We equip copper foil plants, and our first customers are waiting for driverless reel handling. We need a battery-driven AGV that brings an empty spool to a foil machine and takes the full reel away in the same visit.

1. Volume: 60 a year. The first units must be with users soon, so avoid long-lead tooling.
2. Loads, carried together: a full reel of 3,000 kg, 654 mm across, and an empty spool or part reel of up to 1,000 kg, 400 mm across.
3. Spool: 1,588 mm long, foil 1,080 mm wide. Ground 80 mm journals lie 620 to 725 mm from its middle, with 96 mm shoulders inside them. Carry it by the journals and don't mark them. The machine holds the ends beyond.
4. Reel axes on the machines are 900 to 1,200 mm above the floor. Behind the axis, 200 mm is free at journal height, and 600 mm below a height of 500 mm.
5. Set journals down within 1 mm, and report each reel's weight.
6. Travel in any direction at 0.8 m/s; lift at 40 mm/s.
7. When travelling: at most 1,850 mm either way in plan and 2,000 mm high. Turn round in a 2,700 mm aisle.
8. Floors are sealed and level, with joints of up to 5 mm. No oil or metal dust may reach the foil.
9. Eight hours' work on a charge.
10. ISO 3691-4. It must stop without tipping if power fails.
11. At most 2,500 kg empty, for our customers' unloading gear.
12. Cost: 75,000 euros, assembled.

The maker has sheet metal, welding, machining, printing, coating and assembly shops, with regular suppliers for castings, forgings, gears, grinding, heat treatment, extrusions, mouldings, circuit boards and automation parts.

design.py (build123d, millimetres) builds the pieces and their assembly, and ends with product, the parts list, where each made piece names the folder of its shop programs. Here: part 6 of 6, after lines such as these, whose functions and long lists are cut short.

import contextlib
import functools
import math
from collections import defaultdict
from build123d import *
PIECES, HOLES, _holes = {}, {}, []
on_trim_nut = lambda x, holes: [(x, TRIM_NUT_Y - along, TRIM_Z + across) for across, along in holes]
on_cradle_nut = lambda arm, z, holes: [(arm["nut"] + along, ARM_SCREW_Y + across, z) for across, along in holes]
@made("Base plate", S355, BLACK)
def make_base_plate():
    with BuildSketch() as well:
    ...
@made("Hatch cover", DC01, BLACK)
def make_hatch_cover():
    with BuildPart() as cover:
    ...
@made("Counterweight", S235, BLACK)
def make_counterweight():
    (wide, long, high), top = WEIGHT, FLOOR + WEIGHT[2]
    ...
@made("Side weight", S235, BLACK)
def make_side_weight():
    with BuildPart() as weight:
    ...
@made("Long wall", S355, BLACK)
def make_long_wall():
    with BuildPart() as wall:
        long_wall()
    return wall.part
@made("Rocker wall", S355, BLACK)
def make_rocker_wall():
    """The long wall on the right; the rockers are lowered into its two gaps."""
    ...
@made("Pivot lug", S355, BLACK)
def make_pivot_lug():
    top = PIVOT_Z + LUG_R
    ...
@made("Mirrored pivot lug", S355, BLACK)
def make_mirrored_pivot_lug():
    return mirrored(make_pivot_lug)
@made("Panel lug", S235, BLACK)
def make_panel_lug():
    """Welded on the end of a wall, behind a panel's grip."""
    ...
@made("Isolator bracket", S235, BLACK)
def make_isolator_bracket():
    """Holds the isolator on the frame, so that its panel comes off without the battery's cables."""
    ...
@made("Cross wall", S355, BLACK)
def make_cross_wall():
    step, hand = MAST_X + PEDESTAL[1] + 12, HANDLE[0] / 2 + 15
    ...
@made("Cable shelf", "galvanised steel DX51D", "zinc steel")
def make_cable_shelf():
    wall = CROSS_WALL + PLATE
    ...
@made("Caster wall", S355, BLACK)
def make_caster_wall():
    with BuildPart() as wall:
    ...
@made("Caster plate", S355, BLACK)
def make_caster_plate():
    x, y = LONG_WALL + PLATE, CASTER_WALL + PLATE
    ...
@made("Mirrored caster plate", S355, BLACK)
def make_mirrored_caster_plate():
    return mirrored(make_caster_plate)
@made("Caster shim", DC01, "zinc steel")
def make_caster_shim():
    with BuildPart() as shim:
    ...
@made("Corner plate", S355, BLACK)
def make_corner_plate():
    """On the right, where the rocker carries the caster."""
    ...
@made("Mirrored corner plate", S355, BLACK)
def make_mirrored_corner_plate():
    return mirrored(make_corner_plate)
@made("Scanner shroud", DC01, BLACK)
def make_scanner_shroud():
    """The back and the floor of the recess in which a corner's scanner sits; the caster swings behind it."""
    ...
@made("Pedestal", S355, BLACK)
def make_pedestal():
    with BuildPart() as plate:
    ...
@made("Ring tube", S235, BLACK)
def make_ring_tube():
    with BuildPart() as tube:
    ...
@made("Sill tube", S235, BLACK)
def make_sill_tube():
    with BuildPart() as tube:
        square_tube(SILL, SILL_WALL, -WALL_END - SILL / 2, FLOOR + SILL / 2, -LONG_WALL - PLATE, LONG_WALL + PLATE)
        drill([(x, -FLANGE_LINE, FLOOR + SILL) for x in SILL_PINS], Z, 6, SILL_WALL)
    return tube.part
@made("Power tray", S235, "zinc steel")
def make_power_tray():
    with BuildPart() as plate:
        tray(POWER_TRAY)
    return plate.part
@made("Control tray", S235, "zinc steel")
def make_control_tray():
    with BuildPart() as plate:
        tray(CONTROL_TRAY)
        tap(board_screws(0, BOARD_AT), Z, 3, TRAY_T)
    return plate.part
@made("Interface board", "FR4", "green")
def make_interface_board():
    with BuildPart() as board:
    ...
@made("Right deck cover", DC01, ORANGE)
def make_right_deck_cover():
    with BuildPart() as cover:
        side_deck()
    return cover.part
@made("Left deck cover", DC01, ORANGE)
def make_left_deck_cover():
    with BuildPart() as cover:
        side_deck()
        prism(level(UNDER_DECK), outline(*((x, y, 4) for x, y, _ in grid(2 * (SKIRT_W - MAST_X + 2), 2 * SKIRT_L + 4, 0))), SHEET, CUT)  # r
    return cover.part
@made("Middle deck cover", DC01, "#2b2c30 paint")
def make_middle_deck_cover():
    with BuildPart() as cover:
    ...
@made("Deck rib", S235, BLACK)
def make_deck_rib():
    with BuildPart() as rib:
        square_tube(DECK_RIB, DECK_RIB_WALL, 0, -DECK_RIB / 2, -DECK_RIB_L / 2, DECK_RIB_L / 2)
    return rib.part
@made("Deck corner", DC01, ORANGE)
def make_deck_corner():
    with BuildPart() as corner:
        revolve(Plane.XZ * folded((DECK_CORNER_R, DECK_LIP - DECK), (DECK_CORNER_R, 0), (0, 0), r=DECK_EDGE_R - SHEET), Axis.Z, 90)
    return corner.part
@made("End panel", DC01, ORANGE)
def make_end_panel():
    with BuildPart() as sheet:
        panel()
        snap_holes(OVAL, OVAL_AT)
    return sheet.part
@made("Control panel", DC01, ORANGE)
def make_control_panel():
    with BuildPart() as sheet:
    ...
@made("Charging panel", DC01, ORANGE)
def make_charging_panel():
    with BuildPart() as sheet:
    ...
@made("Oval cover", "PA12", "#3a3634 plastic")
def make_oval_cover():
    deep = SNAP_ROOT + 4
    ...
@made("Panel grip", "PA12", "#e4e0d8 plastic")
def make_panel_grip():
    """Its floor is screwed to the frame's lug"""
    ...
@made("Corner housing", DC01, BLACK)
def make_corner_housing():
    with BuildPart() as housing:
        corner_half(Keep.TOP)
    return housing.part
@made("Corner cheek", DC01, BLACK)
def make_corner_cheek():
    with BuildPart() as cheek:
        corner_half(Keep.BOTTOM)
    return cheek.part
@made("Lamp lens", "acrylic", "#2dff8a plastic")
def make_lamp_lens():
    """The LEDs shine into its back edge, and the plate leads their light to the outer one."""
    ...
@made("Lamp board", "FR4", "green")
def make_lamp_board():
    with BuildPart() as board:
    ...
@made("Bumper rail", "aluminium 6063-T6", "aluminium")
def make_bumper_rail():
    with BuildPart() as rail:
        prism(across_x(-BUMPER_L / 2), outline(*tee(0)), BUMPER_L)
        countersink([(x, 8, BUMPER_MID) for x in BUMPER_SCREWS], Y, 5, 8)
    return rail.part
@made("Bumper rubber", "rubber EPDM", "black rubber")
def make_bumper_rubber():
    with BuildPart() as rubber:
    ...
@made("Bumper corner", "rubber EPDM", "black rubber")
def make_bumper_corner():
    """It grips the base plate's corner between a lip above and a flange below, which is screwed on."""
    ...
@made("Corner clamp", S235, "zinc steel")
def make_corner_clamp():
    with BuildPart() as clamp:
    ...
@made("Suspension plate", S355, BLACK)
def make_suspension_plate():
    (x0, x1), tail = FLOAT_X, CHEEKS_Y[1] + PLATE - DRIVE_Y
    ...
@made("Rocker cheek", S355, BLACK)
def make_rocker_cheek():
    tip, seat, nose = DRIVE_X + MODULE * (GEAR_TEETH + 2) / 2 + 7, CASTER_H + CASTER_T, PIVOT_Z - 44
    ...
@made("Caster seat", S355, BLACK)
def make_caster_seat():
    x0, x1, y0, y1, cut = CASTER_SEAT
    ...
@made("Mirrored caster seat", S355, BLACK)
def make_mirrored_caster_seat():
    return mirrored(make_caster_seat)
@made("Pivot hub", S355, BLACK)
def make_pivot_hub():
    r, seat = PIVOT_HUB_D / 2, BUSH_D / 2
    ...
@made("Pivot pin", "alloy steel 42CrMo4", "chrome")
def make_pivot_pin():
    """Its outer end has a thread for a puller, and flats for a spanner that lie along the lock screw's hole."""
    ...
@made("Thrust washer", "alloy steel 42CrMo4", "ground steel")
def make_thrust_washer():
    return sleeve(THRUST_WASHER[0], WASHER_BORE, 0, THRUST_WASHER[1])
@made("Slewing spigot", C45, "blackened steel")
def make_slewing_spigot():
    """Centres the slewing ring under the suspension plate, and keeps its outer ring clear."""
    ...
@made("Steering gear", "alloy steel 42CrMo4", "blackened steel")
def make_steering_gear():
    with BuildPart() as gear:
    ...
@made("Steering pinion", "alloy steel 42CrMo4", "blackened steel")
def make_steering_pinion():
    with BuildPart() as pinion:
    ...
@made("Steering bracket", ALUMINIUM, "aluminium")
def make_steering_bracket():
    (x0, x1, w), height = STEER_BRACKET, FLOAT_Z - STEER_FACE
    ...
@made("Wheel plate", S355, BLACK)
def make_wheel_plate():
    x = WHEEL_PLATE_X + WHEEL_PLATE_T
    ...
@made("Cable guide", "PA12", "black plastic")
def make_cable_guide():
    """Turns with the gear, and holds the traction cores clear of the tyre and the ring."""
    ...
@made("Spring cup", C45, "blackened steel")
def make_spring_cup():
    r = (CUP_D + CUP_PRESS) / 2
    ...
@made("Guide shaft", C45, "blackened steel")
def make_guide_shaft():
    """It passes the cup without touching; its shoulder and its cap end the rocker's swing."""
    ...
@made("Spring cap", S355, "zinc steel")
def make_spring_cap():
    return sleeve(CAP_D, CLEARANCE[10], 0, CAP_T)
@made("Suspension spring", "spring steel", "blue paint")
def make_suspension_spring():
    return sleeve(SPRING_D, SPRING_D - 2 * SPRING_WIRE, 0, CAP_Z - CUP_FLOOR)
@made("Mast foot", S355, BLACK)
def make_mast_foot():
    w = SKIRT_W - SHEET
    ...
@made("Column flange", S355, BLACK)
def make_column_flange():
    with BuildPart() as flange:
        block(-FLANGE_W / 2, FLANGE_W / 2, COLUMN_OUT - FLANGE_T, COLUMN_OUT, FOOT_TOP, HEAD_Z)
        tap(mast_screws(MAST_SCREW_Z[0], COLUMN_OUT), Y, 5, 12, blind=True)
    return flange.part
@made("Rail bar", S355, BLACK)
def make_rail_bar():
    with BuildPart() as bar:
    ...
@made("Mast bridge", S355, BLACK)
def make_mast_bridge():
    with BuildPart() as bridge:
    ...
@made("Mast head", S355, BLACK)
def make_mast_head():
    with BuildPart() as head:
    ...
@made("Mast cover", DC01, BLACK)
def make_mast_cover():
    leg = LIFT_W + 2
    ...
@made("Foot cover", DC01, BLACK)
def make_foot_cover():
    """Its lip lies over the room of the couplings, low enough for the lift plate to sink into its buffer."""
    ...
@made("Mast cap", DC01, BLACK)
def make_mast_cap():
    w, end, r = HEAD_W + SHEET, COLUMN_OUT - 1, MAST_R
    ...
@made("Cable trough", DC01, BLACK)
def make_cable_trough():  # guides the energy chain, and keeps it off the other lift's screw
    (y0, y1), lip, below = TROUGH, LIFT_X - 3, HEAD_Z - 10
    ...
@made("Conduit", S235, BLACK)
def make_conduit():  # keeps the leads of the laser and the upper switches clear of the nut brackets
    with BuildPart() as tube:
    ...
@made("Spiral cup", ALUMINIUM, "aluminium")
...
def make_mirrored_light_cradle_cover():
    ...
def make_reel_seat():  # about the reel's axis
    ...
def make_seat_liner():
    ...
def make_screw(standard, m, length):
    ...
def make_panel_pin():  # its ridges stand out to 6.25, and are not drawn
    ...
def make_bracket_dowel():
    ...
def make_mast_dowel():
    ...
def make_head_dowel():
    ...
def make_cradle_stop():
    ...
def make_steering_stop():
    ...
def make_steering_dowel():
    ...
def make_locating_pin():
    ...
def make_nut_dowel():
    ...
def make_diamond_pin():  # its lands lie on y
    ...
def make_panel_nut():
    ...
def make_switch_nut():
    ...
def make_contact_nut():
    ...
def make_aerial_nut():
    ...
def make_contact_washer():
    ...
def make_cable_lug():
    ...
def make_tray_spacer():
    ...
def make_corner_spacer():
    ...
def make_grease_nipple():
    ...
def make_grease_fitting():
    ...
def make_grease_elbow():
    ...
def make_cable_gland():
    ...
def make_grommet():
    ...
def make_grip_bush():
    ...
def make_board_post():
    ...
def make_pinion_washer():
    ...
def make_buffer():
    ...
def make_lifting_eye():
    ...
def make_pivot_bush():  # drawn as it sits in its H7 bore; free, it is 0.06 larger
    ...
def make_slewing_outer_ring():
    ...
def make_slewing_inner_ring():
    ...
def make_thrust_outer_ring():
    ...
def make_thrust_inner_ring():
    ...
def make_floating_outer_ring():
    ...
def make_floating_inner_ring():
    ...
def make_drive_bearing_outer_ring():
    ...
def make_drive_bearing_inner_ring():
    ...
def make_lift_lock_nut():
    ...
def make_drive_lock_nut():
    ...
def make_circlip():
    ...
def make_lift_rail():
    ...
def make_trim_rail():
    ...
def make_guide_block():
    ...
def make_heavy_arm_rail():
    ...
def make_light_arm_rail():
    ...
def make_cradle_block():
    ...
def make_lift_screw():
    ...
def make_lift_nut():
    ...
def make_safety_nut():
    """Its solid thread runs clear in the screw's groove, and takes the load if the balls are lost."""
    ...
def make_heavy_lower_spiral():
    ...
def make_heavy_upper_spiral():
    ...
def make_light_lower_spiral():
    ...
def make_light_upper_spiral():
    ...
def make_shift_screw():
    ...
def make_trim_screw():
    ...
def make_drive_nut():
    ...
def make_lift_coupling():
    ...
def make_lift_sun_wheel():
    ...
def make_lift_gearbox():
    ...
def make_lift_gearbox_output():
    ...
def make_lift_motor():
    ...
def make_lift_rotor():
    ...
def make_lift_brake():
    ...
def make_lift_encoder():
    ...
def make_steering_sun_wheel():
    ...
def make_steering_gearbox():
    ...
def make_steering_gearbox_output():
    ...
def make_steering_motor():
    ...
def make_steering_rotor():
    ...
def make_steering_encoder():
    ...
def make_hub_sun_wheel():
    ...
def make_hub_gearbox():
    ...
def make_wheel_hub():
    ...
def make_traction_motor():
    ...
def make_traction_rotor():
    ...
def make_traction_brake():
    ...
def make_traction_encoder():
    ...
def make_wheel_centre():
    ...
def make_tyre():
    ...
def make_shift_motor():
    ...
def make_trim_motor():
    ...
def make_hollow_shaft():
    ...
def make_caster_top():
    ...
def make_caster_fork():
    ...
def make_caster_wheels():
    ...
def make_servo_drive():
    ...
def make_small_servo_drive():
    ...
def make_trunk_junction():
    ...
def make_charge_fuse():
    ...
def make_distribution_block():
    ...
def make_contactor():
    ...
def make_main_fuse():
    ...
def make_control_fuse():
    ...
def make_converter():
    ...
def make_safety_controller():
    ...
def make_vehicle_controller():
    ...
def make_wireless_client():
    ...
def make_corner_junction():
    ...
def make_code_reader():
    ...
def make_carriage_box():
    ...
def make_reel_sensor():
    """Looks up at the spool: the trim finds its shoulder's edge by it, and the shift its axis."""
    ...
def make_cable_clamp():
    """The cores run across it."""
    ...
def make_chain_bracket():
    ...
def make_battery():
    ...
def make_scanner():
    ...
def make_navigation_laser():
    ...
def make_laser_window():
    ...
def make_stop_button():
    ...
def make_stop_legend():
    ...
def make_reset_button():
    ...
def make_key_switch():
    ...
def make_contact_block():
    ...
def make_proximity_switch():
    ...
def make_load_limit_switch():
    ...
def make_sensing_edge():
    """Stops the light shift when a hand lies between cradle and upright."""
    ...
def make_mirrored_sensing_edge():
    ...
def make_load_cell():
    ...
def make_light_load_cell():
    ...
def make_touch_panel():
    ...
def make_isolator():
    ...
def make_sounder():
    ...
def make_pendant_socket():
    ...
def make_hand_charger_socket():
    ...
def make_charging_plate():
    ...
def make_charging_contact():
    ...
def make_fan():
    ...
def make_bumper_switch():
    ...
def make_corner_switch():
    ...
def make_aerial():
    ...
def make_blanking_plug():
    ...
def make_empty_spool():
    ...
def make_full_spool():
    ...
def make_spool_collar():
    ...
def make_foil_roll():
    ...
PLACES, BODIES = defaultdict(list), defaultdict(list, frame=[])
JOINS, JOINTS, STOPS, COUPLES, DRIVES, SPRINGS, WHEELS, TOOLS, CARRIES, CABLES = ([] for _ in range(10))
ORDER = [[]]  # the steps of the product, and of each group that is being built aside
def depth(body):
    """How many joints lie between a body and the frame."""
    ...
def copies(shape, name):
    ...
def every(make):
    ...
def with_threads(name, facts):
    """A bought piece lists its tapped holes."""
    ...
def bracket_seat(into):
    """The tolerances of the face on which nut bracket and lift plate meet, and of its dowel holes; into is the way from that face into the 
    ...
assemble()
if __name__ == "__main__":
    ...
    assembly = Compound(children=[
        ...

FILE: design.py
        *every(make_light_bed),  # Light bed
        *every(make_mirrored_light_bed),  # Mirrored light bed
        *every(make_arm_sole),  # Arm sole
        *every(make_arm_end),  # Arm end
        *every(make_upright_cover),  # Upright cover
        *every(make_bearing_block),  # Bearing block
        *every(make_stop_sleeve),  # Stop sleeve
        *every(make_nut_block),  # Nut block
        *every(make_heavy_slide),  # Heavy slide
        *every(make_light_slide),  # Light slide
        *every(make_heavy_cradle_cover),  # Heavy cradle cover
        *every(make_light_cradle_cover),  # Light cradle cover
        *every(make_mirrored_light_cradle_cover),  # Mirrored light cradle cover
        *every(make_reel_seat),  # Reel seat
        *every(make_seat_liner),  # Seat liner
        *every(make_panel_pin),  # Panel pin
        *every(make_bracket_dowel),  # Bracket dowel
        *every(make_mast_dowel),  # Mast dowel
        *every(make_head_dowel),  # Head dowel
        *every(make_cradle_stop),  # Cradle stop
        *every(make_steering_stop),  # Steering stop
        *every(make_steering_dowel),  # Steering dowel
        *every(make_locating_pin),  # Locating pin
        *every(make_nut_dowel),  # Nut dowel
        *every(make_diamond_pin),  # Diamond pin
        *every(make_panel_nut),  # Panel nut
        *every(make_switch_nut),  # Switch nut
        *every(make_contact_nut),  # Contact nut
        *every(make_aerial_nut),  # Aerial nut
        *every(make_contact_washer),  # Contact washer
        *every(make_cable_lug),  # Cable lug
        *every(make_tray_spacer),  # Tray spacer
        *every(make_corner_spacer),  # Corner spacer
        *every(make_grease_nipple),  # Grease nipple
        *every(make_grease_fitting),  # Grease fitting
        *every(make_grease_elbow),  # Grease elbow
        *every(make_cable_gland),  # Cable gland
        *every(make_grommet),  # Grommet
        *every(make_grip_bush),  # Grip bush
        *every(make_board_post),  # Board post
        *every(make_pinion_washer),  # Pinion washer
        *every(make_buffer),  # Buffer
        *every(make_lifting_eye),  # Lifting eye
        *every(make_pivot_bush),  # Pivot bush
        *every(make_slewing_outer_ring),  # Slewing outer ring
        *every(make_slewing_inner_ring),  # Slewing inner ring
        *every(make_thrust_outer_ring),  # Thrust outer ring
        *every(make_thrust_inner_ring),  # Thrust inner ring
        *every(make_floating_outer_ring),  # Floating outer ring
        *every(make_floating_inner_ring),  # Floating inner ring
        *every(make_drive_bearing_outer_ring),  # Drive bearing outer ring
        *every(make_drive_bearing_inner_ring),  # Drive bearing inner ring
        *every(make_lift_lock_nut),  # Lift lock nut
        *every(make_drive_lock_nut),  # Drive lock nut
        *every(make_circlip),  # Circlip
        *every(make_lift_rail),  # Lift rail
        *every(make_trim_rail),  # Trim rail
        *every(make_guide_block),  # Guide block
        *every(make_heavy_arm_rail),  # Heavy arm rail
        *every(make_light_arm_rail),  # Light arm rail
        *every(make_cradle_block),  # Cradle block
        *every(make_lift_screw),  # Lift screw
        *every(make_lift_nut),  # Lift nut
        *every(make_safety_nut),  # Safety nut
        *every(make_heavy_lower_spiral),  # Heavy lower spiral
        *every(make_heavy_upper_spiral),  # Heavy upper spiral
        *every(make_light_lower_spiral),  # Light lower spiral
        *every(make_light_upper_spiral),  # Light upper spiral
        *every(make_shift_screw),  # Shift screw
        *every(make_trim_screw),  # Trim screw
        *every(make_drive_nut),  # Drive nut
        *every(make_lift_coupling),  # Lift coupling
        *every(make_lift_sun_wheel),  # Lift sun wheel
        *every(make_lift_gearbox),  # Lift gearbox
        *every(make_lift_gearbox_output),  # Lift gearbox output
        *every(make_lift_motor),  # Lift motor
        *every(make_lift_rotor),  # Lift rotor
        *every(make_lift_brake),  # Lift brake
        *every(make_lift_encoder),  # Lift encoder
        *every(make_steering_sun_wheel),  # Steering sun wheel
        *every(make_steering_gearbox),  # Steering gearbox
        *every(make_steering_gearbox_output),  # Steering gearbox output
        *every(make_steering_motor),  # Steering motor
        *every(make_steering_rotor),  # Steering rotor
        *every(make_steering_encoder),  # Steering encoder
        *every(make_hub_sun_wheel),  # Hub sun wheel
        *every(make_hub_gearbox),  # Hub gearbox
        *every(make_wheel_hub),  # Wheel hub
        *every(make_traction_motor),  # Traction motor
        *every(make_traction_rotor),  # Traction rotor
        *every(make_traction_brake),  # Traction brake
        *every(make_traction_encoder),  # Traction encoder
        *every(make_wheel_centre),  # Wheel centre
        *every(make_tyre),  # Tyre
        *every(make_shift_motor),  # Shift motor
        *every(make_trim_motor),  # Trim motor
        *every(make_hollow_shaft),  # Hollow shaft
        *every(make_caster_top),  # Caster top
        *every(make_caster_fork),  # Caster fork
        *every(make_caster_wheels),  # Caster wheels
        *every(make_servo_drive),  # Servo drive
        *every(make_small_servo_drive),  # Small servo drive
        *every(make_trunk_junction),  # Trunk junction
        *every(make_charge_fuse),  # Charge fuse
        *every(make_distribution_block),  # Distribution block
        *every(make_contactor),  # Contactor
        *every(make_main_fuse),  # Main fuse
        *every(make_control_fuse),  # Control fuse
        *every(make_converter),  # Converter
        *every(make_safety_controller),  # Safety controller
        *every(make_vehicle_controller),  # Vehicle controller
        *every(make_wireless_client),  # Wireless client
        *every(make_corner_junction),  # Corner junction
        *every(make_code_reader),  # Code reader
        *every(make_carriage_box),  # Carriage box
        *every(make_reel_sensor),  # Reel sensor
        *every(make_cable_clamp),  # Cable clamp
        *every(make_chain_bracket),  # Chain bracket
        *every(make_battery),  # Battery
        *every(make_scanner),  # Scanner
        *every(make_navigation_laser),  # Navigation laser
        *every(make_laser_window),  # Laser window
        *every(make_stop_button),  # Stop button
        *every(make_stop_legend),  # Stop legend
        *every(make_reset_button),  # Reset button
        *every(make_key_switch),  # Key switch
        *every(make_contact_block),  # Contact block
        *every(make_proximity_switch),  # Proximity switch
        *every(make_load_limit_switch),  # Load limit switch
        *every(make_sensing_edge),  # Sensing edge
        *every(make_mirrored_sensing_edge),  # Mirrored sensing edge
        *every(make_load_cell),  # Load cell
        *every(make_light_load_cell),  # Light load cell
        *every(make_touch_panel),  # Touch panel
        *every(make_isolator),  # Isolator
        *every(make_sounder),  # Sounder
        *every(make_pendant_socket),  # Pendant socket
        *every(make_hand_charger_socket),  # Hand charger socket
        *every(make_charging_plate),  # Charging plate
        *every(make_charging_contact),  # Charging contact
        *every(make_fan),  # Fan
        *every(make_bumper_switch),  # Bumper switch
        *every(make_corner_switch),  # Corner switch
        *every(make_aerial),  # Aerial
        *every(make_blanking_plug),  # Blanking plug
        *every(make_empty_spool),  # Empty spool
        *every(make_full_spool),  # Full spool
        *every(make_spool_collar),  # Spool collar
        *every(make_foil_roll),  # Foil roll
        *copies(make_screw("ISO7380", 4, 8), "Button screw M4x8"),  # Button screw M4x8
        *copies(make_screw("ISO7380", 4, 10), "Button screw M4x10"),  # Button screw M4x10
        *copies(make_screw("ISO7380", 5, 10), "Button screw M5x10"),  # Button screw M5x10
        *copies(make_screw("ISO7380", 5, 12), "Button screw M5x12"),  # Button screw M5x12
        *copies(make_screw("ISO7380", 5, 16), "Button screw M5x16"),  # Button screw M5x16
        *copies(make_screw("ISO7380", 6, 10), "Button screw M6x10"),  # Button screw M6x10
        *copies(make_screw("ISO7380", 6, 12), "Button screw M6x12"),  # Button screw M6x12
        *copies(make_screw("ISO4762", 3, 6), "Cap screw M3x6"),  # Cap screw M3x6
        *copies(make_screw("ISO4762", 3, 8), "Cap screw M3x8"),  # Cap screw M3x8
        *copies(make_screw("ISO4762", 4, 16), "Cap screw M4x16"),  # Cap screw M4x16
        *copies(make_screw("ISO4762", 5, 8), "Cap screw M5x8"),  # Cap screw M5x8
        *copies(make_screw("ISO4762", 5, 10), "Cap screw M5x10"),  # Cap screw M5x10
        *copies(make_screw("ISO4762", 5, 12), "Cap screw M5x12"),  # Cap screw M5x12
        *copies(make_screw("ISO4762", 5, 16), "Cap screw M5x16"),  # Cap screw M5x16
        *copies(make_screw("ISO4762", 5, 20), "Cap screw M5x20"),  # Cap screw M5x20
        *copies(make_screw("ISO4762", 5, 35), "Cap screw M5x35"),  # Cap screw M5x35
        *copies(make_screw("ISO4762", 5, 40), "Cap screw M5x40"),  # Cap screw M5x40
        *copies(make_screw("ISO4762", 6, 20), "Cap screw M6x20"),  # Cap screw M6x20
        *copies(make_screw("ISO4762", 6, 25), "Cap screw M6x25"),  # Cap screw M6x25
        *copies(make_screw("ISO4762", 6, 30), "Cap screw M6x30"),  # Cap screw M6x30
        *copies(make_screw("ISO4762", 6, 40), "Cap screw M6x40"),  # Cap screw M6x40
        *copies(make_screw("ISO4762", 6, 120), "Cap screw M6x120"),  # Cap screw M6x120
        *copies(make_screw("ISO4762", 8, 16), "Cap screw M8x16"),  # Cap screw M8x16
        *copies(make_screw("ISO4762", 8, 20), "Cap screw M8x20"),  # Cap screw M8x20
        *copies(make_screw("ISO4762", 8, 25), "Cap screw M8x25"),  # Cap screw M8x25
        *copies(make_screw("ISO4762", 8, 35), "Cap screw M8x35"),  # Cap screw M8x35
        *copies(make_screw("ISO4762", 8, 40), "Cap screw M8x40"),  # Cap screw M8x40
        *copies(make_screw("ISO4762", 8, 55), "Cap screw M8x55"),  # Cap screw M8x55
        *copies(make_screw("ISO4762", 8, 70), "Cap screw M8x70"),  # Cap screw M8x70
        *copies(make_screw("ISO4762", 10, 25), "Cap screw M10x25"),  # Cap screw M10x25
        *copies(make_screw("ISO4762", 10, 30), "Cap screw M10x30"),  # Cap screw M10x30
        *copies(make_screw("ISO4762", 10, 35), "Cap screw M10x35"),  # Cap screw M10x35
        *copies(make_screw("ISO4762", 10, 45), "Cap screw M10x45"),  # Cap screw M10x45
        *copies(make_screw("ISO4762", 12, 30), "Cap screw M12x30"),  # Cap screw M12x30
        *copies(make_screw("ISO4762", 12, 35), "Cap screw M12x35"),  # Cap screw M12x35
        *copies(make_screw("ISO4762", 12, 40), "Cap screw M12x40"),  # Cap screw M12x40
        *copies(make_screw("ISO4762", 12, 45), "Cap screw M12x45"),  # Cap screw M12x45
        *copies(make_screw("ISO4762", 12, 70), "Cap screw M12x70"),  # Cap screw M12x70
        *copies(make_screw("ISO4762", 12, 80), "Cap screw M12x80"),  # Cap screw M12x80
        *copies(make_screw("ISO4762", 20, 60), "Cap screw M20x60"),  # Cap screw M20x60
        *copies(make_screw("ISO4017", 8, 50), "Hexagon screw M8x50"),  # Hexagon screw M8x50
        *copies(make_screw("ISO4017", 10, 50), "Hexagon screw M10x50"),  # Hexagon screw M10x50
        *copies(make_screw("ISO4026", 8, 16), "Set screw M8x16"),  # Set screw M8x16
        *copies(make_screw("ISO10642", 5, 16), "Sunk screw M5x16"),  # Sunk screw M5x16
        *copies(make_screw("ISO10642", 5, 20), "Sunk screw M5x20"),  # Sunk screw M5x20
    ])
    product = {
        "name": "Copper foil reel AGV",
        "yearly": 60,
        "pieces": {name: with_threads(name, facts) for name, facts in PIECES.items()},
        "bodies": dict(BODIES),
        "joins": JOINS,
        "joints": sorted(JOINTS, key=lambda j: depth(j["name"])),
        "stops": STOPS,
        "couples": COUPLES,
        "springs": SPRINGS,
        "drives": DRIVES,
        "tools": TOOLS,
        "rolls": {"along": [0, 1, 0], "wheels": WHEELS},
        # 48 V, 250 A: battery > isolator > main fuse > two contactors in series > distribution block (50 mm2).
        # Charging, 100 A: plus contact > charge contactor > charge fuse (125 A) > main fuse; minus contact > distribution block (25 mm2). The contactor closes only on the pilot contact's signal.
        # A flat battery, or one whose key is off, is charged by hand: socket > charge fuse and distribution block, past all contactors; the charger's voltage wakes the management board.
        # From the block, each by two cores behind its fuse: three servo drives (50 A, 120 A for 3 s, 10 mm2), three small ones (25 A, 32 A peak, 6 mm2) and the trunk junction (40 A, 6 mm2).
        # Servo drives, front to rear: front traction, front steering (small), light lift (small), heavy lift, rear steering (small), rear traction. A large one feeds its motor by three
        #   10 mm2 cores and a lead for brake and encoder, a small one by one hybrid cable with 4 mm2 cores; the steering drives also read their home switches.
        # CAN: vehicle controller > the six drives > trunk junction > both trunks and the battery. Safe torque off: safety controller > the six drives, and safety controller > trunk junction.
        # Each trunk (20 A, 24 V logic, CAN, safety signals) ends at a carriage box, which feeds one trim and two shift motors (driver, brake and encoder are built in) and reads two load cells and two reel sensors.
        #   Its safe load contact, and on the light station the two sensing edges, go back through trunk and trunk junction to the safety controller.
        # Ahead of the contactors: control fuse (15 A) > converter, which the key switches on and off by its remote input.
        # 24 V, 15 A: converter > interface board, with a fuse for each branch > vehicle controller, safety controller, wireless client, two fans, and the logic supply.
        # Logic supply (24 V, 2.4 A, fuse 4 A, 1 mm2): the six drives > trunk junction > both carriage boxes and their servos. It stays on in a stop, so that encoders, CAN and load cells keep working.
        # Vehicle controller: navigation laser, code reader, touch panel, sounder, four lift limit switches, wireless client with its aerial.
        # Safety controller: four corner junctions (scanner, stop button, reset button, lamp board), both ends of the chain of eight bumper switches, key switch, pendant socket, pilot contact, two load limit switches,
        #   and the traction and steering encoders, split off at their drives, by which it watches speed and heading and switches the scanners' fields.
        #   Below its load limit switch a lift only creeps, and with over 300 kg on its seats it can only rise: the last 95 mm serve to dive under a journal, or to set down an empty spool.
        #   Only NC on with NO off counts as above that switch, so a cut lead or a dead switch stops the descent too.
        #   Each contactor's coil has its own safe output, and its mirror contact its own input. A stop ramps the drives down; then torque goes off, both contactors drop and the brakes close.
        # The 24 V and signal leads hold all their cores, which like the plugs are not drawn
        "cables": CABLES,
        "order": ORDER[0],
        "carries": CARRIES,
        "tolerances": {"Nut bracket": bracket_seat(-1), "Lift plate": bracket_seat(1)},
        "show": [
            {"light": True, "seconds": 0.3},
            {"move": {"roll": 500}, "seconds": 1.2},
            {"move": {"heavy trim": 20, "light trim": -20, "heavy shift": 45, "light shift": 160}, "seconds": 1},
            {"move": {"heavy lift": 400, "light lift": -150}, "seconds": 1.6},
            {"move": {"heavy trim": 0, "light trim": 0, "heavy shift": -40, "light shift": 0}, "seconds": 0.8},
            {"move": {"heavy lift": 0, "light lift": 0, "front steering": 90, "rear steering": 90}, "seconds": 1.4},
            {"move": {"front steering": 0, "rear steering": 0, "heavy shift": 0}, "seconds": 0.7},
        ],
        "spec": {"grams": 2100000, "size": [1660, 1590, 1785], "volts": 48, "run_hours": 8},
    }
